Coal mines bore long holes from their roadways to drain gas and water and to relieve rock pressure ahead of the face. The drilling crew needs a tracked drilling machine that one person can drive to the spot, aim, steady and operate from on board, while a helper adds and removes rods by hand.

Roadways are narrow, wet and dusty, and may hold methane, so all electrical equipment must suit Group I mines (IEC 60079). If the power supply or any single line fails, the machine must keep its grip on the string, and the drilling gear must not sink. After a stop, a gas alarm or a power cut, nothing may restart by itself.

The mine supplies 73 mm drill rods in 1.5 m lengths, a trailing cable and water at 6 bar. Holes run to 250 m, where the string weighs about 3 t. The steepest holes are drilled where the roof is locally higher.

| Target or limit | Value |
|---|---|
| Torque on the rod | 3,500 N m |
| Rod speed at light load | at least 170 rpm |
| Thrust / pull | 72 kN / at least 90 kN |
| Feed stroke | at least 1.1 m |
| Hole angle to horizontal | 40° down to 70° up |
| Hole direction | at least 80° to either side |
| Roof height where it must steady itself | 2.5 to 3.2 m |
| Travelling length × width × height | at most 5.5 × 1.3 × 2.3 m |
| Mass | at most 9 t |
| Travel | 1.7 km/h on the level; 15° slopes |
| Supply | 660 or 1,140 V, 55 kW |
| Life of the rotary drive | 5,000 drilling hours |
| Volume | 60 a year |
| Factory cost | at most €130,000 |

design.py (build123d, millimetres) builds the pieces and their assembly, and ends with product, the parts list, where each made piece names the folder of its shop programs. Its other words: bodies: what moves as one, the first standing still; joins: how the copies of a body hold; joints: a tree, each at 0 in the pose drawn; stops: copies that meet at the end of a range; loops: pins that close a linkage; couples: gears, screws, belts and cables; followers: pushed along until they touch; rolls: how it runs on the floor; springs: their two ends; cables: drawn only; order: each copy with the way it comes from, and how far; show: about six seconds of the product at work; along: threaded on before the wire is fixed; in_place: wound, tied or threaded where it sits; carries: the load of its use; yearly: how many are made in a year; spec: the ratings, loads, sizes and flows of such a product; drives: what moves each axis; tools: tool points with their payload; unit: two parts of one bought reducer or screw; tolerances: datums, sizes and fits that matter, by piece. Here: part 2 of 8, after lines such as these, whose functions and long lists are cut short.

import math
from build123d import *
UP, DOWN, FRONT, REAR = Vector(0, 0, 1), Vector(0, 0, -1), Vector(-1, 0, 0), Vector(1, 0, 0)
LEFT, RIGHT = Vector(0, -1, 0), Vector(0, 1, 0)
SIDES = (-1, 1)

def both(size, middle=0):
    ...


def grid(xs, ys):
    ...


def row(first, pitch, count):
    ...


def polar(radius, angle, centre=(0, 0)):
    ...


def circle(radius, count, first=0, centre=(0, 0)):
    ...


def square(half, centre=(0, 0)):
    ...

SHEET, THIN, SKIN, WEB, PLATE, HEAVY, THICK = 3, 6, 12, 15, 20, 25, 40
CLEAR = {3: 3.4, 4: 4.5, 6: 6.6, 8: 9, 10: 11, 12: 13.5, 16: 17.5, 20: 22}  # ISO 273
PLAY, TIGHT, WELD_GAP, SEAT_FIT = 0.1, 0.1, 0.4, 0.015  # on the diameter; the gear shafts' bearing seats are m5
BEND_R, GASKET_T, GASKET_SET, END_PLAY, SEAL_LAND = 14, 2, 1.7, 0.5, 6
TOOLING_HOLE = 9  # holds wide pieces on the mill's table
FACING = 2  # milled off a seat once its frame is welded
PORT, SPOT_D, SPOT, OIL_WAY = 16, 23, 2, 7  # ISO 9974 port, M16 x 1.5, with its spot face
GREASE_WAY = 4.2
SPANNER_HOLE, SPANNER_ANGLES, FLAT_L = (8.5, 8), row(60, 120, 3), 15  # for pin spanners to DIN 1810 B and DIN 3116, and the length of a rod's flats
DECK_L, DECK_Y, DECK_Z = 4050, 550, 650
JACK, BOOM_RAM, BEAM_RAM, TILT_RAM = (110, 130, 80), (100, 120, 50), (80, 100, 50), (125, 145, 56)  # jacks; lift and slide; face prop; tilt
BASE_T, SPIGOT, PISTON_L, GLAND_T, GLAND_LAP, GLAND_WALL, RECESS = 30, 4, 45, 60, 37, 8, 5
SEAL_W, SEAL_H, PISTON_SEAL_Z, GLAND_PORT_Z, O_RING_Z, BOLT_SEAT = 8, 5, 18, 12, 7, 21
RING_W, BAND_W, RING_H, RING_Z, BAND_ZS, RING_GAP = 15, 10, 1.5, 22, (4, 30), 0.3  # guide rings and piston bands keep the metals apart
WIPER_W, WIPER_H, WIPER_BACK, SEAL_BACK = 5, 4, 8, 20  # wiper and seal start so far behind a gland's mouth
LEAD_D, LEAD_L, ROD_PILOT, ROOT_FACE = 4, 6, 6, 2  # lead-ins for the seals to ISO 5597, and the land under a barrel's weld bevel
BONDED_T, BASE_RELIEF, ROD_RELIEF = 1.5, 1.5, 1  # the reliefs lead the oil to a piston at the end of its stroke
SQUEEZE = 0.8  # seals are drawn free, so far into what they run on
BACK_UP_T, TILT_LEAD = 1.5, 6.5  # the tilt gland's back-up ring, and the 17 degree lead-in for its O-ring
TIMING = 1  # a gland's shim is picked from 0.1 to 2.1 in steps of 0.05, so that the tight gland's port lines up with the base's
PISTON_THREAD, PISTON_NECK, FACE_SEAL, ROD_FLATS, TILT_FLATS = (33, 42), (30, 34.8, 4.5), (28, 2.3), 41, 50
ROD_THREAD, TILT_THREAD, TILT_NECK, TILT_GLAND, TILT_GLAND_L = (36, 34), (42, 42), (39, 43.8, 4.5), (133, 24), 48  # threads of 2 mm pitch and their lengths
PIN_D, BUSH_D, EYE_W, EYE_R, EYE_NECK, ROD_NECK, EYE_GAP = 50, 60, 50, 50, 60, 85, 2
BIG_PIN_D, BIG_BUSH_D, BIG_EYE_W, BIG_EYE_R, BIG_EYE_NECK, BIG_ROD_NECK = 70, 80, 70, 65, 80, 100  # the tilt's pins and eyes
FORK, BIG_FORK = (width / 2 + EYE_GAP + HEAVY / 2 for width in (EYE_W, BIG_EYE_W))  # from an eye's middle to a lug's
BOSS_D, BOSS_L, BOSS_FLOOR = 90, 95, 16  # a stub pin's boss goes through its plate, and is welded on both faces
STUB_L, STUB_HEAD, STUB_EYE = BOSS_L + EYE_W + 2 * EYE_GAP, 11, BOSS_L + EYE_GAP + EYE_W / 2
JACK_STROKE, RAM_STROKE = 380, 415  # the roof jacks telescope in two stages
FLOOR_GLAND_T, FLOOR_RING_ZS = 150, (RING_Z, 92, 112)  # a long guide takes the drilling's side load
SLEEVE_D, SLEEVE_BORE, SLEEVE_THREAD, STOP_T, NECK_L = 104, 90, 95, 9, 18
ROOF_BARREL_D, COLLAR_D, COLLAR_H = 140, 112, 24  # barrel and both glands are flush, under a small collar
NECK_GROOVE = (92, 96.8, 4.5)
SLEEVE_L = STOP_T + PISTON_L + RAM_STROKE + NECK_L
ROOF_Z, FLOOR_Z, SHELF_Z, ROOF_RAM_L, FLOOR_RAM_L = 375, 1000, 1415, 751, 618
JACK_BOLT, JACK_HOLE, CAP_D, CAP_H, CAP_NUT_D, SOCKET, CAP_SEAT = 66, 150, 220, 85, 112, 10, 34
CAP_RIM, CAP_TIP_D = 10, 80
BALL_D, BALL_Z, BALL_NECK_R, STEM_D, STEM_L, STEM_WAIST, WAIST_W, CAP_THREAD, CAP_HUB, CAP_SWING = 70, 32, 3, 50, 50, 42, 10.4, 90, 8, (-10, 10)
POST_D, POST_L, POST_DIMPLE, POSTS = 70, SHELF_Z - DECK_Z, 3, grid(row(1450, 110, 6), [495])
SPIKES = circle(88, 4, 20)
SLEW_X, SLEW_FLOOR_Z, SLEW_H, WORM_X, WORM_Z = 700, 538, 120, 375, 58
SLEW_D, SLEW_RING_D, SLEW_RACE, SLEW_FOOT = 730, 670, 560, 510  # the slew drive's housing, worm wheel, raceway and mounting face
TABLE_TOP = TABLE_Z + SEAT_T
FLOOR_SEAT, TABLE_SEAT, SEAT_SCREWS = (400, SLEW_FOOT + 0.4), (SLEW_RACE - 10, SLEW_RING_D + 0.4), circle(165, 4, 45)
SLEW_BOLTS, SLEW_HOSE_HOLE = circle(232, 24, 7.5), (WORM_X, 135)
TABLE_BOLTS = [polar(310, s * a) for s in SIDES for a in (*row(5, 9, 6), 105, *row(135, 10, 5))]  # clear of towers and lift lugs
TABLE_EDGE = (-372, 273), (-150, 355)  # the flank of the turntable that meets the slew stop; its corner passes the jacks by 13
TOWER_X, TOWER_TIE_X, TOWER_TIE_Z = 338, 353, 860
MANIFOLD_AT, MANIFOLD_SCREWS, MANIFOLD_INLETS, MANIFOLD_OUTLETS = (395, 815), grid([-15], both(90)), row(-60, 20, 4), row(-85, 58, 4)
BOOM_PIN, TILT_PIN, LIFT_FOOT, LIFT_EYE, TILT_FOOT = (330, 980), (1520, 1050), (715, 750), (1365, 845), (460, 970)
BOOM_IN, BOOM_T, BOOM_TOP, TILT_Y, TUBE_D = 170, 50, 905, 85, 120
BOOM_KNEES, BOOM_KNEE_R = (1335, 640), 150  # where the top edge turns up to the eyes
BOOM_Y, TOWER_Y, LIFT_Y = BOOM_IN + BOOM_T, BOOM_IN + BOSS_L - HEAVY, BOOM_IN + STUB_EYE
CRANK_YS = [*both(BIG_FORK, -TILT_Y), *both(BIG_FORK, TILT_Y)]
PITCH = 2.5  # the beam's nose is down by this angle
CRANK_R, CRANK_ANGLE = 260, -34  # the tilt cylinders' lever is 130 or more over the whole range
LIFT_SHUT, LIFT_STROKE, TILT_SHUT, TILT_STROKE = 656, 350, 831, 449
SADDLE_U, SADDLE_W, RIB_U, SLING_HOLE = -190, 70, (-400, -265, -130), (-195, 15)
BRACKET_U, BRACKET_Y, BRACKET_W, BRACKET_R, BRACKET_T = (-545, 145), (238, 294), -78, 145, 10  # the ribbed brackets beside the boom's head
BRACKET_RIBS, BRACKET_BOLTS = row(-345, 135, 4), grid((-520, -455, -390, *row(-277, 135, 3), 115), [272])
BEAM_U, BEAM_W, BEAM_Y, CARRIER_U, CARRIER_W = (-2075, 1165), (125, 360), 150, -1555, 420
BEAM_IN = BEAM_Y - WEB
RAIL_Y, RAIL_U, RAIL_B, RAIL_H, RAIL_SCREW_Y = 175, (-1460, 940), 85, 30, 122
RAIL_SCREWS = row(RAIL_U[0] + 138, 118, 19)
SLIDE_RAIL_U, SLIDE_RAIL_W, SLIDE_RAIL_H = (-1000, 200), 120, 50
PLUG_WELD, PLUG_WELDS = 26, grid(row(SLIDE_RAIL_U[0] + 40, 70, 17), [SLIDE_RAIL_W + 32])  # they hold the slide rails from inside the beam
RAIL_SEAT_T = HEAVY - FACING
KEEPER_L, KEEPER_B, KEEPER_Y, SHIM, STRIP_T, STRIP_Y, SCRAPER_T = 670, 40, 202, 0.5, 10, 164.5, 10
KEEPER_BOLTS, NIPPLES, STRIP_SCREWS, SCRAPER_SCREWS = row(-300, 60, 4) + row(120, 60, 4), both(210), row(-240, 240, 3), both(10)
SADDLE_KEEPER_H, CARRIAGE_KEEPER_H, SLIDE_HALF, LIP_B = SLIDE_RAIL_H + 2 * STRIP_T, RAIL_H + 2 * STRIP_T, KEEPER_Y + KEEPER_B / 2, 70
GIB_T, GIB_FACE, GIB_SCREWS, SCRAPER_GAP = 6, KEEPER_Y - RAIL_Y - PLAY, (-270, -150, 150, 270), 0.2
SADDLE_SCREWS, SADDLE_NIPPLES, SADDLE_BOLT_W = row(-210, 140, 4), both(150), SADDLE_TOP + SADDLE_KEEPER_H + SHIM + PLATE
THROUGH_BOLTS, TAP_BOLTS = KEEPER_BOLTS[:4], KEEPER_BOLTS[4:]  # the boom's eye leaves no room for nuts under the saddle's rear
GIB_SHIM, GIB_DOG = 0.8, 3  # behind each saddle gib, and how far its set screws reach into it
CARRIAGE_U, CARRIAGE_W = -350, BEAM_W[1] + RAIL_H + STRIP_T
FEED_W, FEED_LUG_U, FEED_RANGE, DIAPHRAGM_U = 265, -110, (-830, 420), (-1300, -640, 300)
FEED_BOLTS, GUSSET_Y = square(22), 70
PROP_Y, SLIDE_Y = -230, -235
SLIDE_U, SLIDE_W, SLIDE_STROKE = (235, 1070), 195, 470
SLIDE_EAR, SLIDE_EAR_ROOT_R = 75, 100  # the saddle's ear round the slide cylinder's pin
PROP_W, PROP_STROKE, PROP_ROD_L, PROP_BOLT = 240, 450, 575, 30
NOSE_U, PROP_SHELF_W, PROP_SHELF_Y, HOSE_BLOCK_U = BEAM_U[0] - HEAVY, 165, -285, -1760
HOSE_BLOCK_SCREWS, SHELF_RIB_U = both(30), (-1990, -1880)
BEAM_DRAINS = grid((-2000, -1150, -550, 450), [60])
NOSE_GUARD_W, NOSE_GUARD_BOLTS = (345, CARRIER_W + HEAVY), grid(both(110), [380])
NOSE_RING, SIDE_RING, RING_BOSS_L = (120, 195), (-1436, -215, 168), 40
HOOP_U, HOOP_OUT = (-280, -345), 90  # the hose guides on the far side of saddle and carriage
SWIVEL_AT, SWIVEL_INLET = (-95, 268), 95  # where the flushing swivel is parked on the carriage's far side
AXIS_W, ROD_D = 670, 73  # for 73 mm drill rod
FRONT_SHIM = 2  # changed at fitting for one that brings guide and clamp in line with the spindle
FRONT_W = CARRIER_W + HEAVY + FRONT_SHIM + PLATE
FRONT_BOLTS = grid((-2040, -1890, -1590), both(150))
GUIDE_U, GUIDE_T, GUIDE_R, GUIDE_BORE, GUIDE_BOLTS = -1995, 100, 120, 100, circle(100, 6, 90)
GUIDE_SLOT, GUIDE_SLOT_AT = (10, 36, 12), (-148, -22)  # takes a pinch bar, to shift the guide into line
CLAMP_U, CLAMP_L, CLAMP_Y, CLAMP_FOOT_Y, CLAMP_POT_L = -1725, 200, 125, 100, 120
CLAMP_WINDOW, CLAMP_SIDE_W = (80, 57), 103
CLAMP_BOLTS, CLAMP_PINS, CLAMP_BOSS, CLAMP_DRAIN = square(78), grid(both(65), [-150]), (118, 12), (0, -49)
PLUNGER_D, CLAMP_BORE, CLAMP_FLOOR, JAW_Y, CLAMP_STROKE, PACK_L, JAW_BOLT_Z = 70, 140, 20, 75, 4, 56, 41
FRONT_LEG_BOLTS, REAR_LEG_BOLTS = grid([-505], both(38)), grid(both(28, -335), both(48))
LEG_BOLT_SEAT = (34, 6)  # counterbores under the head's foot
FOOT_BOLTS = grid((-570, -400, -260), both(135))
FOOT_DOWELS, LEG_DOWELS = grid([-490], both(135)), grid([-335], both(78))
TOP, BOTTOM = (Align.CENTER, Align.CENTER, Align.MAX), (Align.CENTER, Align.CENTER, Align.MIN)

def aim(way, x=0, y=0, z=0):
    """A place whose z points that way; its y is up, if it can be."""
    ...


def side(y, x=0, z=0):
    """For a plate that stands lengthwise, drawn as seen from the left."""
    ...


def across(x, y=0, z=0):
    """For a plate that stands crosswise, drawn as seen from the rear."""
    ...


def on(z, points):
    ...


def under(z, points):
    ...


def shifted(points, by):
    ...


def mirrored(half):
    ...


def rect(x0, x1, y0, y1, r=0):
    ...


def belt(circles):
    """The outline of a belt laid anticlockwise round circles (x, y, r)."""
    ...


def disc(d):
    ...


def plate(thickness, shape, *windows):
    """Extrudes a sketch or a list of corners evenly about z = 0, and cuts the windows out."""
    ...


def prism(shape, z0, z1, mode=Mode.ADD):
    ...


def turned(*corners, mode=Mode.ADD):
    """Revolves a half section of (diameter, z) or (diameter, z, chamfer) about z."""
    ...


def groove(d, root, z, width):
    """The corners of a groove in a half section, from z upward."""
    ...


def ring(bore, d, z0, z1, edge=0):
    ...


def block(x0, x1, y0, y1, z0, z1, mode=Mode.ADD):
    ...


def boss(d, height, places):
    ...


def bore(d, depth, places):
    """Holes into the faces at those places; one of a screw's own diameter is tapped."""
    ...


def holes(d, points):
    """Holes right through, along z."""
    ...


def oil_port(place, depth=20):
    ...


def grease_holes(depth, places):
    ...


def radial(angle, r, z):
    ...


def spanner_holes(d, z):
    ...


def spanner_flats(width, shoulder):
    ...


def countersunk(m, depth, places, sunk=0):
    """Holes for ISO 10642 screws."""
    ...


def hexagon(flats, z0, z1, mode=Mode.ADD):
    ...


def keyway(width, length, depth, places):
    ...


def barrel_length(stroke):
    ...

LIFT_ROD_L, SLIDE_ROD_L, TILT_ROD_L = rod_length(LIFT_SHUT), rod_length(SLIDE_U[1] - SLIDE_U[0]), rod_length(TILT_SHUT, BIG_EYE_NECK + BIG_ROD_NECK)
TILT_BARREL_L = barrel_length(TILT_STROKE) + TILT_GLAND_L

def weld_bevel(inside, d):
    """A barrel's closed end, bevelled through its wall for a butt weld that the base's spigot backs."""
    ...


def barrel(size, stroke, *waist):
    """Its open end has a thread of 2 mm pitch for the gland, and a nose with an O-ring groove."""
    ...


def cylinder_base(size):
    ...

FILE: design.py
def rod_way(rod, length=GLAND_T, rings=(RING_Z,)):
    """A gland's bore from its mouth inward: wiper, pressure seal and guide rings."""
    d = rod + RING_GAP
    corners = [(rod + ROD_RELIEF, RING_Z - 3), (d, RING_Z - 2), *[c for z in rings for c in groove(d, rod + 2 * RING_H, z, RING_W)],
               *groove(d, rod + 2 * SEAL_H, length - SEAL_BACK, SEAL_W), *groove(d, rod + 2 * WIPER_H, length - WIPER_BACK, WIPER_W), (d, length, 0.5)]
    return corners[::-1]


def gland(d, rod, bolts=(), length=GLAND_T, rings=(RING_Z,), wall=GLAND_WALL):
    outside = d + 2 * wall
    with BuildPart() as p:
        turned((d, -GLAND_LAP), (outside, -GLAND_LAP, 1), (outside, length, 3 if wall == GLAND_WALL else 0.5), *rod_way(rod, length, rings),
               (rod + ROD_RELIEF, 0), (d - 4, 0), (d - 4, -12, 0.5), (d + 1, -12), (d + 1, -18), (d, -18))
        oil_port(across(outside / 2, 0, GLAND_PORT_Z), outside / 2)
        spanner_holes(outside, GLAND_PORT_Z)
        if bolts:
            bore(12, 28, on(length, bolts))
    return p.part


def piston_rim(inside):
    """A piston's outside from its back forward: the seal lies between two bands."""
    d, (back, front) = inside - RING_GAP, (groove(inside - RING_GAP, inside - 2 * RING_H, z, BAND_W) for z in BAND_ZS)
    return [(d, 0, 1), *back, *groove(d, inside - 2 * SEAL_H, PISTON_SEAL_Z, SEAL_W), *front, (d, PISTON_L, 0.5)]


def piston(inside, rod):
    """For a jack or prop, which pushes. The screw's head bears on the metal, and an O-ring seals against the rod's end."""
    pilot, seat, (recess, deep) = rod - ROD_PILOT, PISTON_L - RECESS, FACE_SEAL
    with BuildPart() as p:
        turned((33, 0), *piston_rim(inside), (pilot, PISTON_L, 0.5), (pilot, seat), (recess, seat), (recess, seat - deep), (CLEAR[20], seat - deep),
               (CLEAR[20], BOLT_SEAT), (33, BOLT_SEAT))
    return p.part


def screwed_piston(size, screw, undercut):
    """For a cylinder that also pulls. It screws onto the rod with threadlocker, over an O-ring in the thread's undercut."""
    m, (_, mouth, deep), pilot, seat = screw[0], undercut, size[2] - LEAD_D, PISTON_L - RECESS
    with BuildPart() as p:
        turned((m, 0), *piston_rim(size[0]), (pilot, PISTON_L, 0.5), (pilot, seat), (mouth, seat, 0.5), (mouth, seat - deep), (m, seat - deep))
        bore(*SPANNER_HOLE, under(0, circle((m + size[0]) // 4, 4)))
    return p.part


def piston_stud(rod, screw, undercut):
    """The corners of a rod's end that takes a screwed piston."""
    (m, long), (neck, _, deep), pilot = screw, undercut, rod - LEAD_D - PLAY
    return [(0, 2 - long), (m, 2 - long, 1.5), (m, -deep), (neck, -deep), (neck, 0), (pilot, 0, 0.5), (pilot, RECESS), (rod - PLAY, RECESS + LEAD_L)]


def piston_rod(d, length, *tip):
    """Ground bar with a pilot for the piston and a lead-in at each end. tip: the corners of its outer end."""
    pilot = d - ROD_PILOT - PLAY
    turned((0, 0), (pilot, 0, 0.5), (pilot, RECESS), (d - PLAY, RECESS + 8), (d - PLAY, length - LEAD_L), (d - LEAD_D, length), *tip)
    bore(20, 45, [aim(DOWN)])


def eye_rod(length):
    d, (m, long) = BOOM_RAM[2], ROD_THREAD
    with BuildPart() as p:
        turned(*piston_stud(d, PISTON_THREAD, PISTON_NECK), (d - PLAY, length - LEAD_L), (d - LEAD_D, length),
               (m - 3, length), (m - 3, length + 4), (m, length + 4), (m, length + long, 1.5), (0, length + long))
        spanner_flats(ROD_FLATS, length)
    return p.part


def stem_socket(top):
    return [(STEM_D, top, 1), (STEM_D, top - STEM_L), (0, top - STEM_L)]


def stem_screw_hole(d, top):
    bore(10, d / 2, [across(d / 2, 0, top - STEM_L / 2)])


def stem(top, end):
    """What stands in a socket whose mouth is at that height. A set screw in its waist keeps it there."""
    return [(0, end), (STEM_D - PLAY, end, 2), *groove(STEM_D - PLAY, STEM_WAIST, top - (STEM_L + WAIST_W) / 2, WAIST_W)]


def ram(length):
    with BuildPart() as p:
        piston_rod(JACK[2], length, *stem_socket(length))
        stem_screw_hole(JACK[2], length)
        spanner_holes(JACK[2], length - STEM_L / 2)
    return p.part


def plain_ring(inside, d, length, edge=0):
    with BuildPart() as p:
        ring(inside, d, 0, length, edge)
    return p.part


def make_piston_seal(inside):
    return plain_ring(inside - 2 * SEAL_H, inside + 2 * SQUEEZE, SEAL_W, 1)


def make_rod_seal(rod):
    return plain_ring(rod - 2 * SQUEEZE, rod + 2 * SEAL_H, SEAL_W, 1)


def make_wiper(rod):
    return plain_ring(rod - 2 * SQUEEZE, rod + 2 * WIPER_H, WIPER_W, 0.5)


def make_guide_ring(rod):
    return plain_ring(rod, rod + 2 * RING_H, RING_W)


def make_piston_band(inside):
    return plain_ring(inside - 2 * RING_H, inside - PLAY, BAND_W)


def make_o_ring(inside):
    with BuildPart() as p:
        Torus(inside / 2 + 1.5, 1.5)
    return p.part


def make_back_up_ring():
    return plain_ring(TILT_RAM[0] - 5, TILT_RAM[0], BACK_UP_T)


def make_jack_barrel():
    return barrel(JACK, JACK_STROKE)


def make_roof_jack_barrel():
    """It is turned down for its gland, and for the flange on which its shoulder stands."""
    d, seat, top = JACK[1], DECK_Z + PLATE - ROOF_Z, barrel_length(JACK_STROKE) - GLAND_LAP - TIMING
    return barrel(JACK, JACK_STROKE, (d, seat), (ROOF_BARREL_D, seat), (ROOF_BARREL_D, top), (d - 3, top), (d - 3, top + 4), (d, top + 4))


def make_lift_barrel():
    return barrel(BOOM_RAM, LIFT_STROKE)


def make_tilt_barrel():
    """Its gland screws into it, so that the two barrels lie close together in the boom."""
    (inside, d, _), (m, long), end = TILT_RAM, TILT_GLAND, TILT_BARREL_L
    with BuildPart() as p:
        turned(*weld_bevel(inside, d), (d, end - TIMING, 1), (m, end - TIMING), (m, end - long + 2), (m + 1, end - long + 2), (m + 1, end - long - 3),
               (inside + 4, end - long - 3), (inside, end - long - 3 - TILT_LEAD))
    return p.part


def make_slide_barrel():
    return barrel(BOOM_RAM, SLIDE_STROKE)


def make_prop_barrel():
    return barrel(BEAM_RAM, PROP_STROKE)


def make_jack_base():
    return cylinder_base(JACK)


def make_boom_cylinder_base():
    return cylinder_base(BOOM_RAM)


def make_beam_cylinder_base():
    return cylinder_base(BEAM_RAM)


def make_tilt_base():
    return cylinder_base(TILT_RAM)


def make_tilt_gland():
    (inside, d, rod), (m, long) = TILT_RAM, TILT_GLAND
    with BuildPart() as p:
        turned((rod + ROD_RELIEF, -TILT_GLAND_L), (inside - PLAY, -TILT_GLAND_L, 1), *groove(inside - PLAY, inside - 5, O_RING_Z - TILT_GLAND_L - 2, 4 + BACK_UP_T),
               (inside - PLAY, -long), (m, -long, 1.5), (m, -4), (m - 3, -4), (m - 3, 0), (d, 0, 1), (d, GLAND_T, 3), *rod_way(rod))
        oil_port(across(d / 2, 0, GLAND_PORT_Z))
        bore(OIL_WAY, d / 2, [across(d / 2, 0, GLAND_PORT_Z)])
        spanner_holes(d, GLAND_T / 2)
    return p.part


def make_floor_jack_gland():
    return gland(*JACK[1:], length=FLOOR_GLAND_T, rings=FLOOR_RING_ZS)


def make_roof_jack_gland():
    return gland(JACK[1], SLEEVE_D, wall=(ROOF_BARREL_D - JACK[1]) / 2)


def make_boom_cylinder_gland():
    return gland(*BOOM_RAM[1:])


def make_beam_cylinder_gland():
    return gland(*BEAM_RAM[1:], square(PROP_BOLT))


def make_floor_jack_piston():
    return piston(JACK[0], JACK[2])


def make_roof_jack_piston():
    return piston(SLEEVE_BORE, JACK[2])


def make_boom_cylinder_piston():
    return screwed_piston(BOOM_RAM, PISTON_THREAD, PISTON_NECK)


def make_beam_cylinder_piston():
    return piston(BEAM_RAM[0], BEAM_RAM[2])


def make_tilt_piston():
    return screwed_piston(TILT_RAM, TILT_THREAD, TILT_NECK)


def make_floor_ram():
    return ram(FLOOR_RAM_L)


def make_roof_ram():
    return ram(ROOF_RAM_L)


def make_lift_rod():
    return eye_rod(LIFT_ROD_L)


def make_tilt_rod():
    """Both ends are turned alike: one takes the piston, the other the eye."""
    end = piston_stud(TILT_RAM[2], TILT_THREAD, TILT_NECK)
    with BuildPart() as p:
        turned(*end, *[(c[0], TILT_ROD_L - c[1], *c[2:]) for c in end[::-1]])
        spanner_flats(TILT_FLATS, TILT_ROD_L)
    return p.part


def make_slide_rod():
    return eye_rod(SLIDE_ROD_L)


def make_prop_rod():
    with BuildPart() as p:
        piston_rod(BEAM_RAM[2], PROP_ROD_L, (0, PROP_ROD_L))
        bore(20, 45, [Pos(0, 0, PROP_ROD_L)])
        spanner_holes(BEAM_RAM[2], PROP_ROD_L - 2 * SOCKET)
    return p.part


def make_roof_jack_sleeve():
    """The first stage: a piston outside, a barrel for the ram inside."""
    d, neck, (_, mouth, deep) = SLEEVE_D - PLAY, SLEEVE_L - NECK_L, NECK_GROOVE
    with BuildPart() as p:
        turned((SLEEVE_THREAD, 0), *piston_rim(JACK[0]), (d, PISTON_L), (d, SLEEVE_L - 4), (d - 2.5, SLEEVE_L),
               (mouth, SLEEVE_L, 0.5), (mouth, SLEEVE_L - deep), (SLEEVE_THREAD, SLEEVE_L - deep),
               (SLEEVE_THREAD, neck + 2), (SLEEVE_THREAD + 1, neck + 2), (SLEEVE_THREAD + 1, neck - 4), (SLEEVE_BORE + 2.5, neck - 4), (SLEEVE_BORE, neck - 9),
               (SLEEVE_BORE, STOP_T + 5), (SLEEVE_THREAD + 1, STOP_T + 5), (SLEEVE_THREAD + 1, STOP_T), (SLEEVE_THREAD, STOP_T))
    return p.part


def make_sleeve_gland():
    """Its port draws the second stage in."""
    rod, (root, _, deep) = JACK[2], NECK_GROOVE
    with BuildPart() as p:
        turned((rod + ROD_RELIEF, -NECK_L), (SLEEVE_THREAD, -NECK_L, 1), (SLEEVE_THREAD, -deep), (root, -deep), (root, 0),
               (ROOF_BARREL_D, 0, 0.3), (ROOF_BARREL_D, GLAND_T - COLLAR_H, 3), (COLLAR_D, GLAND_T - COLLAR_H), (COLLAR_D, GLAND_T, 2), *rod_way(rod))
        oil_port(across(ROOF_BARREL_D / 2, 0, GLAND_PORT_Z), ROOF_BARREL_D / 2)
        spanner_holes(ROOF_BARREL_D, GLAND_PORT_Z)
    return p.part


def make_sleeve_stop():
    with BuildPart() as p:
        ring(56, SLEEVE_THREAD, 0, STOP_T, 1)
        holes(SPANNER_HOLE[0], circle(37, 2))
    return p.part


def gland_shim(size):
    """It lies between the barrel's end and its gland."""
    return plain_ring(size[0] + LEAD_D, size[1] - 4.5, TIMING)


def make_jack_shim():
    return gland_shim(JACK)


def make_boom_cylinder_shim():
    return gland_shim(BOOM_RAM)


def make_beam_cylinder_shim():
    return gland_shim(BEAM_RAM)


def make_tilt_shim():
    return plain_ring(TILT_GLAND[0] + 0.5, TILT_RAM[1] - 2, TIMING)


def make_jack_flange():
    with BuildPart() as p:
        plate(PLATE, rect(*both(90), *both(90), 24))
        holes(JACK[1] + WELD_GAP, [(0, 0)])
        holes(CLEAR[16], square(JACK_BOLT))
    return p.part


def make_jack_cap():
    """Roof cap and floor foot. It swivels on its ball, whose middle is z = 0, and so lies flat on the rock."""
    with BuildPart() as p:
        turned((BALL_D, -CAP_HUB, 1), (CAP_THREAD, -CAP_HUB, 1.5), (CAP_THREAD, CAP_HUB), (CAP_THREAD - 4, CAP_HUB), (CAP_THREAD - 4, 12), (CAP_NUT_D, 12),
               (CAP_D, CAP_H - CAP_RIM), (CAP_D, CAP_H, 2), (0, CAP_H), (0, 42), (24, 42), (24, 0), (BALL_D, 0))
        Sphere(BALL_D / 2, mode=Mode.SUBTRACT)
        bore(8, 18, on(CAP_H, SPIKES))
    return p.part


def make_cap_nut():
    """Its cone holds the cap on the ball, which is packed with grease."""
    with BuildPart() as p:
        turned((61.6, -18), (61.6, -20), (CAP_TIP_D, -20), (CAP_NUT_D, 1), (CAP_NUT_D, 11, 0.5), (CAP_THREAD, 11), (CAP_THREAD, -3), (CAP_THREAD + 1, -3), (CAP_THREAD + 1, -CAP_HUB), (68.8, -CAP_HUB))
        bore(6.2, 5, [radial(a, CAP_NUT_D / 2, 5.5) for a in SPANNER_ANGLES])
    return p.part


def make_jack_ball():
    with BuildPart() as p:
        turned(*stem(-BALL_Z, -BALL_Z - STEM_L), (STEM_D - PLAY, 0), (0, 0))
        Sphere((BALL_D - PLAY) / 2)
        fillet(p.edges().filter_by(GeomType.CIRCLE).filter_by_position(Axis.Z, -BALL_Z, -BALL_Z / 2), BALL_NECK_R)
        block(*both(BALL_D), *both(BALL_D), BALL_D / 2 - 2, BALL_D, Mode.SUBTRACT)
    return p.part


def make_roof_post():  # goes between a front ram and its ball, and travels in a socket on the deck
    with BuildPart() as p:
        turned(*stem(0, END_PLAY - STEM_L), (STEM_D - PLAY, 0), (POST_D, 0, 1), (POST_D, POST_L, 1), *stem_socket(POST_L))
        stem_screw_hole(POST_D, POST_L)
        bore(10.2, POST_DIMPLE, [across(STEM_WAIST / 2, 0, -STEM_L / 2)])  # takes the set screw's tip
    return p.part


def make_post_socket():
    with BuildPart() as p:
        ring(STEM_D + END_PLAY, JACK[2], 0, STEM_L, 1)
        stem_screw_hole(JACK[2], STEM_L)
    return p.part


def make_cap_spike():
    with BuildPart() as p:
        turned((0, -10), (8, -10), (8, 0), (20, 0), (20, 4), (4, 14), (0, 14))
    return p.part


def make_prop_shoe():
    with BuildPart() as p:
        turned((BEAM_RAM[2], 0, 1), (78, 0), (92, 50), (92, 172, 3), (40, 172), (40, CAP_SEAT), (CLEAR[20], CAP_SEAT), (CLEAR[20], SOCKET), (BEAM_RAM[2], SOCKET))
    return p.part


def eye(width, radius, bush, neck, half):
    plate(width, belt([(0, 0, radius), (neck, -half, 0), (neck, half, 0)]))
    holes(bush, [(0, 0)])
    grease_holes(radius / 2, [aim(RIGHT, 0, radius)])


def make_cylinder_eye():
    with BuildPart() as p:
        eye(EYE_W, EYE_R, BUSH_D, EYE_NECK, 36)
    return p.part


def make_rod_eye():
    """It is screwed tight against the rod's shoulder."""
    with BuildPart() as p:
        eye(EYE_W, EYE_R, BUSH_D, ROD_NECK, 36)
        bore(ROD_THREAD[0], ROD_THREAD[1] + 5, [across(ROD_NECK)])
    return p.part


def make_tilt_foot_eye():
    with BuildPart() as p:
        eye(BIG_EYE_W, BIG_EYE_R, BIG_BUSH_D, BIG_EYE_NECK, 58)
    return p.part


def make_tilt_rod_eye():
    m, long = TILT_THREAD
    with BuildPart() as p:
        eye(BIG_EYE_W, BIG_EYE_R, BIG_BUSH_D, BIG_ROD_NECK, 42)
        bore(m, long, [across(BIG_ROD_NECK)])
        bore(m + 1, 6, [across(BIG_ROD_NECK - long)])
    return p.part


def bush(pin_d, seat, width):
    """Pressing it in closes its bore to the pin's size. Grease runs round its waist to the hole."""
    inside, d = pin_d + TIGHT, seat + TIGHT
    with BuildPart() as p:
        turned((inside, 0, 1), (d, 0, 1), *groove(d, seat - 2, width / 2 - 3, 6), (d, width, 1), (inside, width, 1))
        bore(GREASE_WAY, 10, [aim(RIGHT, 0, seat / 2, width / 2)])
    return p.part


def make_pin_bush():
    return bush(PIN_D, BUSH_D, EYE_W)


def make_tilt_bush():
    return bush(BIG_PIN_D, BIG_BUSH_D, BIG_EYE_W)


def pin(d, length):
    with BuildPart() as p:
        turned((0, -length / 2), (d - PLAY, -length / 2, 1), (d - PLAY, length / 2, 1), (0, length / 2))
        bore(16, 36, [Pos(0, 0, length / 2), aim(DOWN, z=-length / 2)])
    return p.part


def make_boom_pin():
    return pin(PIN_D, 2 * (TOWER_Y + HEAVY))


def make_tilt_pin():
    return pin(BIG_PIN_D, 2 * BOOM_Y)


def make_crank_pin():
    return pin(BIG_PIN_D, 2 * CRANK_YS[-1] + HEAVY)


def make_lift_pin():
    return pin(PIN_D, 2 * FORK + HEAVY)


def end_washer(pin_d):
    with BuildPart() as p:
        plate(THIN, disc(pin_d + 18))
        holes(CLEAR[16], [(0, 0)])
    return p.part


def make_pin_washer():
    return end_washer(PIN_D)


def make_tilt_washer():
    return end_washer(BIG_PIN_D)


def make_stub_pin():
    with BuildPart() as p:
        turned((CLEAR[16], BOSS_FLOOR), (PIN_D - PLAY, BOSS_FLOOR, 1), (PIN_D - PLAY, STUB_L), (70, STUB_L), (70, STUB_L + STUB_HEAD, 2), (CLEAR[16], STUB_L + STUB_HEAD))
    return p.part


def make_stub_boss():
    with BuildPart() as p:
        turned((16, 0), (BOSS_D, 0, 6), (BOSS_D, BOSS_L, 1), (PIN_D, BOSS_L, 1), (PIN_D, BOSS_FLOOR), (16, BOSS_FLOOR))
    return p.part


def port_stud():
    """ISO 9974-2 stud end, whose collar holds a seal for the spot face."""
    turned((0, -SPOT - 12), (PORT, -SPOT - 12), (PORT, -SPOT), (21.5, -SPOT), (21.5, 0), (0, 0))
    bore(8, SPOT + 31, [aim(DOWN, z=-SPOT - 12)])


def make_port_elbow():
    with BuildPart() as p:
        turned((0, 0), (20, 0), (20, 30, 3), (0, 30))
        hexagon(22, 0, 8)
        boss(16, 34, [across(0, 0, 19)])
        port_stud()
        bore(9, 39, [across(34, 0, 19)])
    return p.part


def make_port_tee():
    with BuildPart() as p:
        add(make_port_elbow())
        boss(16, 26, [side(-8, 0, 19)])
        bore(9, 34, [side(-34, 0, 19)])
    return p.part


def banjo_block(half):
    with BuildPart() as p:
        prism(rect(-16, 40, *both(half), 4), 0, 34)
        hexagon(22, 34, 42)
        boss(16, 22, [across(40, y, 19) for y in both(12)])
        port_stud()
    return p.part


def make_lock_valve():
    return banjo_block(24)


def make_port_valve():
    """One sits on each port of the slide and tilt cylinders, so that no hose holds the beam."""
    return banjo_block(22)


def make_jack_manifold():
    """It passes both lines on to the lock valve in the jack's base."""
    return banjo_block(26)


# ======================================================================== Slew, boom and saddle

def make_slew_housing():  # it stands between the hull's sides, and spreads out 22 above the tracks
    top = SLEW_H - 10
    with BuildPart() as p:
        turned((410, 0), (SLEW_FOOT, 0, 0.5), (SLEW_FOOT, 4), (580, 34), (SLEW_D, 34, 4), (SLEW_D, top, 4), (410, top))
        block(*both(55, WORM_X), -170, 90, *both(50, WORM_Z))
        turned((SLEW_RACE - PLAY, 44), (SLEW_RING_D + 4, 44), (SLEW_RING_D + 4, SLEW_H), (SLEW_RACE - PLAY, SLEW_H), mode=Mode.SUBTRACT)
        bore(80, 240, [side(-160, WORM_X, WORM_Z)])
        boss(96, 150, [aim(RIGHT, WORM_X, 90, WORM_Z)])  # orbital motor
        bore(20, 38, under(0, SLEW_BOLTS))
    return p.part


def make_slew_ring():
    with BuildPart() as p:
        ring(SLEW_RACE, SLEW_RING_D, 44 + PLAY, SLEW_H, 1)
        bore(20, 40, on(SLEW_H, TABLE_BOLTS))
    return p.part


def make_slew_worm():
    with BuildPart() as p:
        turned((0, -79.8), (80 - PLAY, -79.8, 1), (80 - PLAY, 159.8, 1), (0, 159.8))
    return p.part


def make_slew_stop():
    with BuildPart() as p:
        block(0, 80, *both(30), 0, 30)
    return p.part


def turntable_blank():
    half = [(*TABLE_EDGE[0], 10), (*TABLE_EDGE[1], 100), (150, TABLE_EDGE[1][1], 100), (345, 145, 100)]
    with BuildPart() as p:
        plate(THICK, half + [(x, -y, r) for x, y, r in half[::-1]])
        holes(200, [(0, 0)])
        holes(CLEAR[20], TABLE_BOLTS)
        holes(TOOLING_HOLE, SEAT_SCREWS)
    return p.part


def make_turntable():
    """Towers, tie and lift lugs stand right over the slewing ring. The ring's seat is milled once they are welded on."""
    with BuildPart() as p:
        add(turntable_blank())
        prism(disc(TABLE_SEAT[1]) - disc(TABLE_SEAT[0]), -THICK / 2, FACING - THICK / 2, Mode.SUBTRACT)
    return p.part


def hose_window():
    return rect(*both(18, MANIFOLD_AT[0]), *both(46, MANIFOLD_AT[1] - 30), 12)


def make_tower():
    """A girder from the boom's pin to the lift cylinder's foot."""
    with BuildPart() as p:
        plate(HEAVY, belt([(TOWER_X, TABLE_TOP, 0), (LIFT_FOOT[0] + 65, TABLE_TOP, 0), (*LIFT_FOOT, EYE_R), (*BOOM_PIN, 62)]), hose_window())
        holes(PIN_D, [BOOM_PIN, LIFT_FOOT])
        holes(8, shifted(MANIFOLD_SCREWS, MANIFOLD_AT))
    return p.part


def make_boom_manifold():
    with BuildPart() as p:
        prism(rect(*both(30), *both(110), 4), 0, 50)
        boss(18, 20, [across(30, y, 25) for y in MANIFOLD_OUTLETS])
        holes(CLEAR[8], MANIFOLD_SCREWS)
    return p.part


def make_tower_tie():
    with BuildPart() as p:
        plate(WEB, rect(*both(TOWER_Y), TABLE_TOP, TOWER_TIE_Z))
    return p.part


def make_lift_lug():
    with BuildPart() as p:
        plate(HEAVY, belt([(LIFT_FOOT[0] - 120, TABLE_TOP, 0), (LIFT_FOOT[0] + 65, TABLE_TOP, 0), (*LIFT_FOOT, EYE_R)]))
        holes(PIN_D, [LIFT_FOOT])
    return p.part

def make_boom_side():
    """Its top edge runs under the tilt rods, and sweeps up to each eye."""
    knees = [(x, BOOM_TOP, 0) for x in BOOM_KNEES]
    with BuildPart() as p:
        plate(BOOM_T, belt([(*BOOM_PIN, 85), (680, 840, 120), (1370, 820, 100), (*TILT_PIN, BIG_EYE_R), *knees, (*TILT_FOOT, BIG_EYE_R)]))
        fillet([p.edges().filter_by(Axis.Z).sort_by_distance(at)[0] for at in knees], BOOM_KNEE_R)
        holes(TUBE_D + WELD_GAP, [BOOM_PIN])
        holes(BOSS_D + WELD_GAP, [LIFT_EYE])
        holes(BIG_PIN_D, [TILT_PIN, TILT_FOOT])
    return p.part


def boom_plate(length):
    with BuildPart() as p:
        plate(WEB, rect(0, length, *both(BOOM_IN)))
    return p.part


def make_boom_web():
    return boom_plate(680)


def make_boom_top_web():
    return boom_plate(440)


def pivot_tube(half, seat, width):
    end = [(seat - 4, half - width), (seat, half - width), (seat, half, 0.5), (TUBE_D, half, 1)]
    with BuildPart() as p:
        turned(*end, *[(c[0], -c[1], *c[2:]) for c in end[::-1]])
        grease_holes(TUBE_D / 3, [TUBE_NIPPLE])
    return p.part


def make_boom_tube():
    return pivot_tube(TOWER_Y - END_PLAY, BUSH_D, EYE_W)


def make_saddle_tube():
    return pivot_tube(BOOM_IN - END_PLAY, BIG_BUSH_D, BIG_EYE_W)


def make_tilt_anchor():
    with BuildPart() as p:
        plate(HEAVY, belt([(*BOOM_PIN, 85), (*TILT_FOOT, BIG_EYE_R)]))
        holes(TUBE_D + WELD_GAP, [BOOM_PIN])
        holes(BIG_PIN_D, [TILT_FOOT])
    return p.part


def make_saddle_crank():
    crank = polar(CRANK_R, CRANK_ANGLE - PITCH)
    with BuildPart() as p:
        plate(HEAVY, belt([(-500, SADDLE_W, 0), (-500, 20, 0), (-300, 12, 0), (*crank, BIG_EYE_R), (140, SADDLE_W, 0)]))
        holes(TUBE_D + WELD_GAP, [(0, 0)])
        holes(BIG_PIN_D, [crank])
        holes(45, [SLING_HOLE])
    return p.part


def make_saddle_rib():
    with BuildPart() as p:
        plate(WEB, [(0, 0), (0, -47), (20, -47), (64, -10), (64, 0)])
    return p.part


def make_saddle_plate():
    half, ear, edge = KEEPER_L / 2 + 20, SLIDE_U[0] - SADDLE_U, BRACKET_Y[1]
    tip = ear + SLIDE_EAR
    with BuildPart() as p:
        # The ear that bears the slide cylinder runs to the beam's middle and from there out at 45 degrees
        plate(THICK, [(-half, edge), (-half, -edge), (half - 10, -edge, SLIDE_EAR_ROOT_R), (half + 20, SLIDE_Y - SLIDE_EAR, 20),
                      (tip, SLIDE_Y - SLIDE_EAR, 50), (tip, 0, 50), (half, tip - half, SLIDE_EAR_ROOT_R), (half, edge)])
        holes(BOSS_D + WELD_GAP, [(ear, SLIDE_Y)])
        holes(CLEAR[16], grid(THROUGH_BOLTS, both(KEEPER_Y)))
        holes(16, grid(TAP_BOLTS, both(KEEPER_Y)))
        holes(12, [(u - SADDLE_U, s * y) for u, y in BRACKET_BOLTS for s in SIDES])
        bore(6, 20, on(THICK / 2, grid(STRIP_SCREWS, both(STRIP_Y))))
    return p.part


def make_bracket_cheek():
    """It stiffens the saddle's edge and guards the tilt pivot. The lift cylinder's boss swings round its lobe."""
    (u0, u1), top = BRACKET_U, SADDLE_W - SKIN
    with BuildPart() as p:
        plate(BRACKET_T, disc(2 * BRACKET_R), rect(u0, -u0, top, 2 * BRACKET_R))
        plate(BRACKET_T, [(u0, top), (u0, -18, 20), (-410, -18, 15), (-380, BRACKET_W, 15), (0, BRACKET_W), (u1, 0), (u1, top)])
        holes(38, [(-277, -30)])  # to sling it by
    return p.part


def make_bracket_flange():
    middle = sum(BRACKET_Y) / 2
    with BuildPart() as p:
        plate(SKIN, rect(*BRACKET_U, *(y - middle for y in BRACKET_Y)))
        holes(CLEAR[12], shifted(BRACKET_BOLTS, (0, -middle)))
    return p.part


def make_bracket_rib():
    top, wide = SADDLE_W - SKIN, BRACKET_Y[1] - BRACKET_Y[0] - BRACKET_T
    with BuildPart() as p:
        plate(WEB, [(0, top), (0, BRACKET_W), (8, BRACKET_W), (wide, top - 25), (wide, top)])
    return p.part


def keeper_bar(height, screws, nipples):
    with BuildPart() as p:
        Box(KEEPER_L, KEEPER_B, height)
        holes(CLEAR[16], grid(KEEPER_BOLTS, [0]))
        grease_holes(KEEPER_B, [side(-KEEPER_B / 2, x) for x in nipples])
        bore(12, KEEPER_B, [side(-KEEPER_B / 2, x) for x in screws])
        bore(6, 18, [aim(REAR * s, s * KEEPER_L / 2, 0, z) for s in SIDES for z in SCRAPER_SCREWS])
    return p.part


def make_saddle_keeper():
    return keeper_bar(SADDLE_KEEPER_H, SADDLE_SCREWS, SADDLE_NIPPLES)


def make_carriage_keeper():
    return keeper_bar(CARRIAGE_KEEPER_H, GIB_SCREWS, NIPPLES)


def gib(height, face, nipples):
    """It lies between the wear strips and the scrapers."""
    block(*both(KEEPER_L / 2), face - GIB_T, face, *both(height / 2))
    bore(CLEAR[8], GIB_T, [side(face - GIB_T, x) for x in nipples])


def make_saddle_gib():
    """The slide cylinder yaws the beam, so this gib's whole back bears on the keeper, through a shim. The set screws only keep it in place."""
    back = KEEPER_B / 2 + GIB_SHIM
    with BuildPart() as p:
        gib(SLIDE_RAIL_H, back + GIB_T, SADDLE_NIPPLES)
        bore(12.5, GIB_T, [side(back, x) for x in SADDLE_SCREWS])
    return p.part


def make_gib_shim():  # changed for a thicker one as the gib wears
    with BuildPart() as p:
        plate(GIB_SHIM, rect(*both(KEEPER_L / 2 - END_PLAY), *both(SLIDE_RAIL_H / 2 - END_PLAY)))
        holes(CLEAR[8], grid(SADDLE_NIPPLES, [0]))
        holes(12.5, grid(SADDLE_SCREWS, [0]))
    return p.part


def make_carriage_gib():  # the keeper's set screws take up its play
    with BuildPart() as p:
        gib(RAIL_H, GIB_FACE, NIPPLES)
    return p.part


def keeper_lip(hole):
    with BuildPart() as p:
        block(*both(KEEPER_L / 2), -KEEPER_B / 2, LIP_B - KEEPER_B / 2, *both(PLATE / 2))
        holes(hole, grid(KEEPER_BOLTS, [0]))
        holes(6, grid(STRIP_SCREWS, [KEEPER_Y - STRIP_Y]))
    return p.part


def make_saddle_lip():
    return keeper_lip(CLEAR[16])


def make_carriage_lip():
    return keeper_lip(16)


def make_keeper_shim():  # sets the slide's play
    with BuildPart() as p:
        plate(SHIM, rect(*both(KEEPER_L / 2), *both(KEEPER_B / 2)))
        holes(CLEAR[16], grid(KEEPER_BOLTS, [0]))
    return p.part


def make_wear_strip():
    with BuildPart() as p:
        block(*both(KEEPER_L / 2), *both(12.5), 0, STRIP_T)
        countersunk(6, STRIP_T, on(STRIP_T, grid(STRIP_SCREWS, [0])), 2)
    return p.part


def scraper(rail, reach, back):
    """It wraps the rail's three running faces, and reaches that far over the one that bears the weight."""
    edge, half, x0, lip = KEEPER_Y - RAIL_Y - SCRAPER_GAP, rail / 2 + SCRAPER_GAP, -KEEPER_B / 2, LIP_B - KEEPER_B / 2
    with BuildPart() as p:
        plate(SCRAPER_T, [(x0, -half - back, 2), (edge + reach, -half - back, 2), (edge + reach, -half), (edge, -half), (edge, half),
                          (lip, half), (lip, half + 18, 2), (x0, half + 18, 2)])
        holes(CLEAR[6], grid([0], SCRAPER_SCREWS))
    return p.part


def make_rail_scraper():
    return scraper(RAIL_H, RAIL_B, 30)


def make_saddle_scraper():
    return scraper(SLIDE_RAIL_H, HEAVY, STRIP_T - END_PLAY)


def make_grease_nipple():
    with BuildPart() as p:
        turned((0, -6), (6, -6), (6, 0), (6, 4), (4, 7), (6.5, 9), (4, 12), (0, 12))
        hexagon(9, 0, 4)
    return p.part


# ======================================================================== Feed beam and carriage

def make_beam_side():
    (u0, u1), (w0, w1) = BEAM_U, BEAM_W
    seat = [(RAIL_U[1], w1), (RAIL_U[1], w1 - RAIL_SEAT_T), (RAIL_U[0], w1 - RAIL_SEAT_T), (RAIL_U[0], w1)]
    with BuildPart() as p:
        plate(WEB, [(u0, w0), (u1, w0), (u1, 260), (u1 - 110, w1), *seat, (CARRIER_U, w1), (CARRIER_U, CARRIER_W), (u0, CARRIER_W)],
              rect(u0 + 65, CARRIER_U - 55, 362, 405, 8))
        holes(PLUG_WELD, PLUG_WELDS)
        holes(BOSS_D + WELD_GAP, [(SLIDE_U[1], SLIDE_W)])
    return p.part


def make_beam_floor():
    with BuildPart() as p:
        plate(SKIN, rect(*BEAM_U, *both(BEAM_IN)))
        holes(70, BEAM_DRAINS)
    return p.part


def make_beam_diaphragm():
    half = [(92, FEED_W - 52, 20), (92, 325), (BEAM_IN, 325), (BEAM_IN, BEAM_W[0] + SKIN)]
    with BuildPart() as p:
        plate(SKIN, mirrored(half))
        holes(44, grid(both(70), [175]))
    return p.part


def make_nose_plate():
    with BuildPart() as p:
        plate(HEAVY, [(-295, BEAM_W[0], 10), (BEAM_Y + 15, BEAM_W[0], 10), (BEAM_Y + 15, CARRIER_W), (-BEAM_Y - 25, CARRIER_W), (-295, 320, 30)])
        holes(54, [(PROP_Y, PROP_W)])
        holes(CLEAR[12], square(PROP_BOLT, (PROP_Y, PROP_W)))
        holes(CLEAR[16], shifted(FEED_BOLTS, (0, FEED_W)))
        holes(16, NOSE_GUARD_BOLTS)
    return p.part


def make_nose_guard():
    """It takes knocks against the coal face before the rod guide does."""
    with BuildPart() as p:
        plate(PLATE, rect(*both(BEAM_Y), *NOSE_GUARD_W, 12))
        holes(CLEAR[16], NOSE_GUARD_BOLTS)
    return p.part


def make_tail_plate():
    with BuildPart() as p:
        plate(SKIN, rect(SLIDE_Y - 45, BEAM_Y, BEAM_W[0], 260))
    return p.part


def make_tail_web():  # backs the slide cylinder's boss
    with BuildPart() as p:
        plate(PLATE, rect(SLIDE_U[1] - 110, BEAM_U[1], *both(BEAM_IN)), rect(*both(BOSS_D / 2 + PLAY, SLIDE_U[1]), -BEAM_Y, SLIDE_Y + STUB_EYE))
    return p.part


def make_tail_guard():
    with BuildPart() as p:
        plate(SKIN, rect(SLIDE_U[1] - 55, BEAM_U[1], BEAM_W[0], 260))
        holes(74, [(SLIDE_U[1], SLIDE_W)])
    return p.part


def make_carrier_top():
    with BuildPart() as p:
        plate(HEAVY, rect(NOSE_U, -1355, *both(BEAM_Y + 25), 5))
        holes(16, FRONT_BOLTS)
    return p.part


def make_prop_shelf():
    with BuildPart() as p:
        plate(PLATE, [(BEAM_U[0], -BEAM_Y), (BEAM_U[0], PROP_SHELF_Y), (-1560, PROP_SHELF_Y, 20), (-1470, -BEAM_Y)])
        bore(8, 22, [aim(LEFT, HOSE_BLOCK_U + u, PROP_SHELF_Y) for u in HOSE_BLOCK_SCREWS])
    return p.part


def make_shelf_rib():
    top = PROP_SHELF_W - PLATE / 2
    with BuildPart() as p:
        plate(SKIN, [(-BEAM_Y, top), (PROP_SHELF_Y, top), (PROP_SHELF_Y, top - 12), (PROP_SHELF_Y + 30, BEAM_W[0]), (-BEAM_Y, BEAM_W[0])])
    return p.part


def make_rail_seat():  # both seats are faced in one setting of the welded beam
    with BuildPart() as p:
        block(*both((RAIL_U[1] - RAIL_U[0]) / 2), RAIL_SCREW_Y - BEAM_Y, RAIL_SCREW_Y - RAIL_Y + RAIL_B, -RAIL_SEAT_T, 0)
        holes(12, [(u - sum(RAIL_U) / 2, 0) for u in RAIL_SCREWS])
    return p.part


def make_feed_rail():
    with BuildPart() as p:
        block(*both((RAIL_U[1] - RAIL_U[0]) / 2), RAIL_SCREW_Y - RAIL_Y, RAIL_SCREW_Y - RAIL_Y + RAIL_B, 0, RAIL_H)
        countersunk(12, RAIL_H, [Pos(u - sum(RAIL_U) / 2, 0, RAIL_H) for u in RAIL_SCREWS])
    return p.part


def make_slide_rail():
    """Its running edges are milled on the welded beam. The saddle's bronze strips take the wear."""
    with BuildPart() as p:
        block(*both((SLIDE_RAIL_U[1] - SLIDE_RAIL_U[0]) / 2), SLIDE_RAIL_W, SLIDE_RAIL_W + SLIDE_RAIL_H, 0, HEAVY)
    return p.part


def make_feed_barrel():
    end = 120 + FEED_RANGE[1] - FEED_RANGE[0] + 80
    with BuildPart() as p:
        turned((0, 0), (100, 0, 2), (100, end + 70, 3), (45, end + 70), (45, end), (80, end), (80, 120), (0, 120))
        bore(16, 32, under(0, FEED_BOLTS))
        block(-28, 28, 45, 88, 20, 100)  # counterbalance valve
    return p.part


def make_feed_rod():
    start, end = 120 + FEED_RANGE[1], FEED_LUG_U - BEAM_U[0]
    with BuildPart() as p:
        turned((0, start), (80 - PLAY, start), (80 - PLAY, start + 80), (45 - PLAY, start + 80), (45 - PLAY, end, 1), (20, end), (20, end - 40), (0, end - 40))
    return p.part


def make_carriage_plate():
    u, y = SWIVEL_AT[0] - CARRIAGE_U, SWIVEL_AT[1]
    with BuildPart() as p:
        plate(HEAVY, rect(*both(KEEPER_L / 2), *both(SLIDE_HALF), 3))
        plate(HEAVY, rect(*both(52, u), 0, y + 52, 20))
        holes(STEM_D + END_PLAY, [(u, y)])
        bore(10, 40, [aim(RIGHT, u, y + 52)])
        holes(CLEAR[16], grid(KEEPER_BOLTS, both(KEEPER_Y)))
        holes(6, grid(STRIP_SCREWS, both(STRIP_Y)))
        for d, points in ((LEG_BOLT_SEAT[0], FRONT_LEG_BOLTS + REAR_LEG_BOLTS), (20, FOOT_BOLTS), (16, FOOT_DOWELS)):
            holes(d, shifted(points, (-CARRIAGE_U, 0)))
    return p.part


def make_feed_lug():
    with BuildPart() as p:
        plate(HEAVY, [(-86, CARRIAGE_W), (-86, FEED_W - 45, 20), (86, FEED_W - 45, 20), (86, CARRIAGE_W)])
        holes(CLEAR[20], [(0, FEED_W)])
    return p.part


def make_feed_gusset():
    with BuildPart() as p:
        plate(WEB, [(0, CARRIAGE_W), (-165, CARRIAGE_W), (-165, CARRIAGE_W - 20), (-20, FEED_W - 25), (0, FEED_W - 25)])
    return p.part


def make_ring_boss():
    with BuildPart() as p:
        Cylinder(30, RING_BOSS_L, align=TOP)
        holes(16, [(0, 0)])
    return p.part


def make_nose_shackle():
    """Its two legs swing on a stud."""
    with BuildPart() as p:
        turned((0, -24), (16, -24), (16, 0), (24, 0), (24, 66), (0, 66))
        for z in (0, 48):
            prism(belt([(0, -64, 14), (0, 0, 30)]), z, z + 18)
        boss(24, 48, [Pos(0, -64, 9)])
        hexagon(24, 66, 74)
    return p.part


def make_ring_lug():
    with BuildPart() as p:
        plate(PLATE, [(-33, -BEAM_Y - SIDE_RING[1]), (-33, -33, 12), (33, -33, 12), (33, -BEAM_Y - SIDE_RING[1])])
        holes(16, [(0, 0)])
    return p.part


def make_hoist_ring():
    """A swivel body on a stem, with the ring at its side."""
    with BuildPart() as p:
        turned((0, -PLATE), (16, -PLATE), (16, 0), (26, 0), (26, 26), (54, 26, 6), (54, 73), (26, 114, 3), (0, 114))
        hexagon(30, 0, 12)
        loop = belt([(38, z, 28) for z in (54, 88)]) - belt([(40, z, 16) for z in (56, 88)])
        extrude(side(0) * loop, 7, both=True)
    return p.part


def make_hose_guide():
    with BuildPart() as p:
        block(*both(16), *both(8), 0, 20)
        with Locations(side(0, 0, HOOP_OUT)):
            Torus(74, 6)
    return p.part


def make_water_swivel():
    """It screws into the last rod, behind the spindle, and flushes the hole."""
    with BuildPart() as p:
        turned((0, -45), (STEM_D, -45, 3), (STEM_D, 0), (ROD_D, 0, 1), (ROD_D, 35), (84, 35, 2), (84, 125, 8), (0, 125))
        boss(22, 100, [aim(RIGHT, z=SWIVEL_INLET)])
        block(*both(18), 45, 85, *both(18, SWIVEL_INLET))  # ball cock
        block(-8, 70, 57, 73, SWIVEL_INLET + 18, SWIVEL_INLET + 23)
    return p.part


def make_hose_block():
    with BuildPart() as p:
        prism(rect(-45, 45, -48, 28, 12), 0, 36)
        boss(20, 30, [aim(RIGHT, x, 28, 20) for x in row(-26, 26, 3)])
        holes(CLEAR[8], grid(HOSE_BLOCK_SCREWS, [0]))
    return p.part


# ======================================================================== Rod guide and clamp

def front_plate(thickness):
    with BuildPart() as p:
        plate(thickness, rect(BEAM_U[0], CARRIER_U, *both(BEAM_Y + 25), 10))
        holes(CLEAR[16], FRONT_BOLTS)
    return p.part


def make_front_base():
    return front_plate(PLATE)


def make_front_shim():
    return front_plate(FRONT_SHIM)


def guide_outline():
    return belt([(-GUIDE_R, FRONT_W - AXIS_W, 0), (GUIDE_R, FRONT_W - AXIS_W, 0), (0, 0, GUIDE_R)])


def make_guide_housing():
    with BuildPart() as p:
        plate(GUIDE_T, guide_outline())
        holes(GUIDE_BORE, [(0, 0)])
        holes(TOOLING_HOLE, GUIDE_BOLTS)
        bore(12, 30, on(GUIDE_T / 2, GUIDE_BOLTS) + under(-GUIDE_T / 2, GUIDE_BOLTS))
        oil_port(across(GUIDE_R))  # water sprays on the rod between the two rings
        bore(OIL_WAY, GUIDE_R, [across(GUIDE_R)])
        keyway(*GUIDE_SLOT, [aim(FRONT, -GUIDE_R, *GUIDE_SLOT_AT) * Rot(0, 0, 90)])
    return p.part


def guide_bush(*face):
    with BuildPart() as p:
        turned((ROD_D + 3, -45, 1), (GUIDE_BORE - PLAY, -45, 1), (GUIDE_BORE - PLAY, 0), (235, 0), (235, SKIN, 2), *face)
        holes(CLEAR[12], GUIDE_BOLTS)
    return p.part


def make_front_guide_ring():
    return guide_bush((160, SKIN), (160, 58, 4), (ROD_D + 3, 58, 12))


def make_rear_guide_ring():
    return guide_bush((ROD_D + 3, SKIN, 6))


def make_clamp_lug():
    (u0, w), (u1, _) = CLAMP_PINS
    with BuildPart() as p:
        plate(HEAVY, belt([(u0 - 30, FRONT_W - AXIS_W, 0), (u1 + 30, FRONT_W - AXIS_W, 0), (u1, w, 32), (u0, w, 32)]))
        holes(CLEAR[20], CLAMP_PINS)
    return p.part


def clamp_side_blank():
    with BuildPart() as p:
        plate(CLAMP_Y - CLAMP_WINDOW[0], rect(*both(CLAMP_L / 2), *both(CLAMP_SIDE_W)))
    return p.part


def make_clamp_side():
    """Its bore guides the plunger, and takes the rod's weight and torque from it."""
    d, half = PLUNGER_D + 2 * PLAY, (CLAMP_Y - CLAMP_WINDOW[0]) / 2
    with BuildPart() as p:
        add(clamp_side_blank())
        turned((0, -half), (d + 4, -half), (d, 2 - half), (d, half - 2), (d + 4, half), (0, half), mode=Mode.SUBTRACT)
        holes(16, CLAMP_BOLTS)
    return p.part


def make_clamp_bridge():
    with BuildPart() as p:
        plate(CLAMP_L, mirrored([CLAMP_WINDOW, (CLAMP_WINDOW[0], CLAMP_SIDE_W), (CLAMP_Y - 5, CLAMP_SIDE_W), (CLAMP_Y - 5, 108), (85, 135), (70, 190, 20)]))
    return p.part


def make_clamp_foot(stock=0):
    y, w = CLAMP_WINDOW
    with BuildPart() as p:
        plate(CLAMP_L, mirrored([(CLAMP_FOOT_Y + stock, -180), (CLAMP_FOOT_Y + stock, -CLAMP_SIDE_W), (y, -CLAMP_SIDE_W), (y, -w)]))
        bore(20, 42, [aim(REAR * s, s * (CLAMP_FOOT_Y + stock), w, u) for s in SIDES for u, w in CLAMP_PINS])
    return p.part


def clamp_square(height):
    with BuildPart() as p:
        prism(rect(*both(CLAMP_L / 2), *both(CLAMP_L / 2), 22), 0, height)
    return p.part
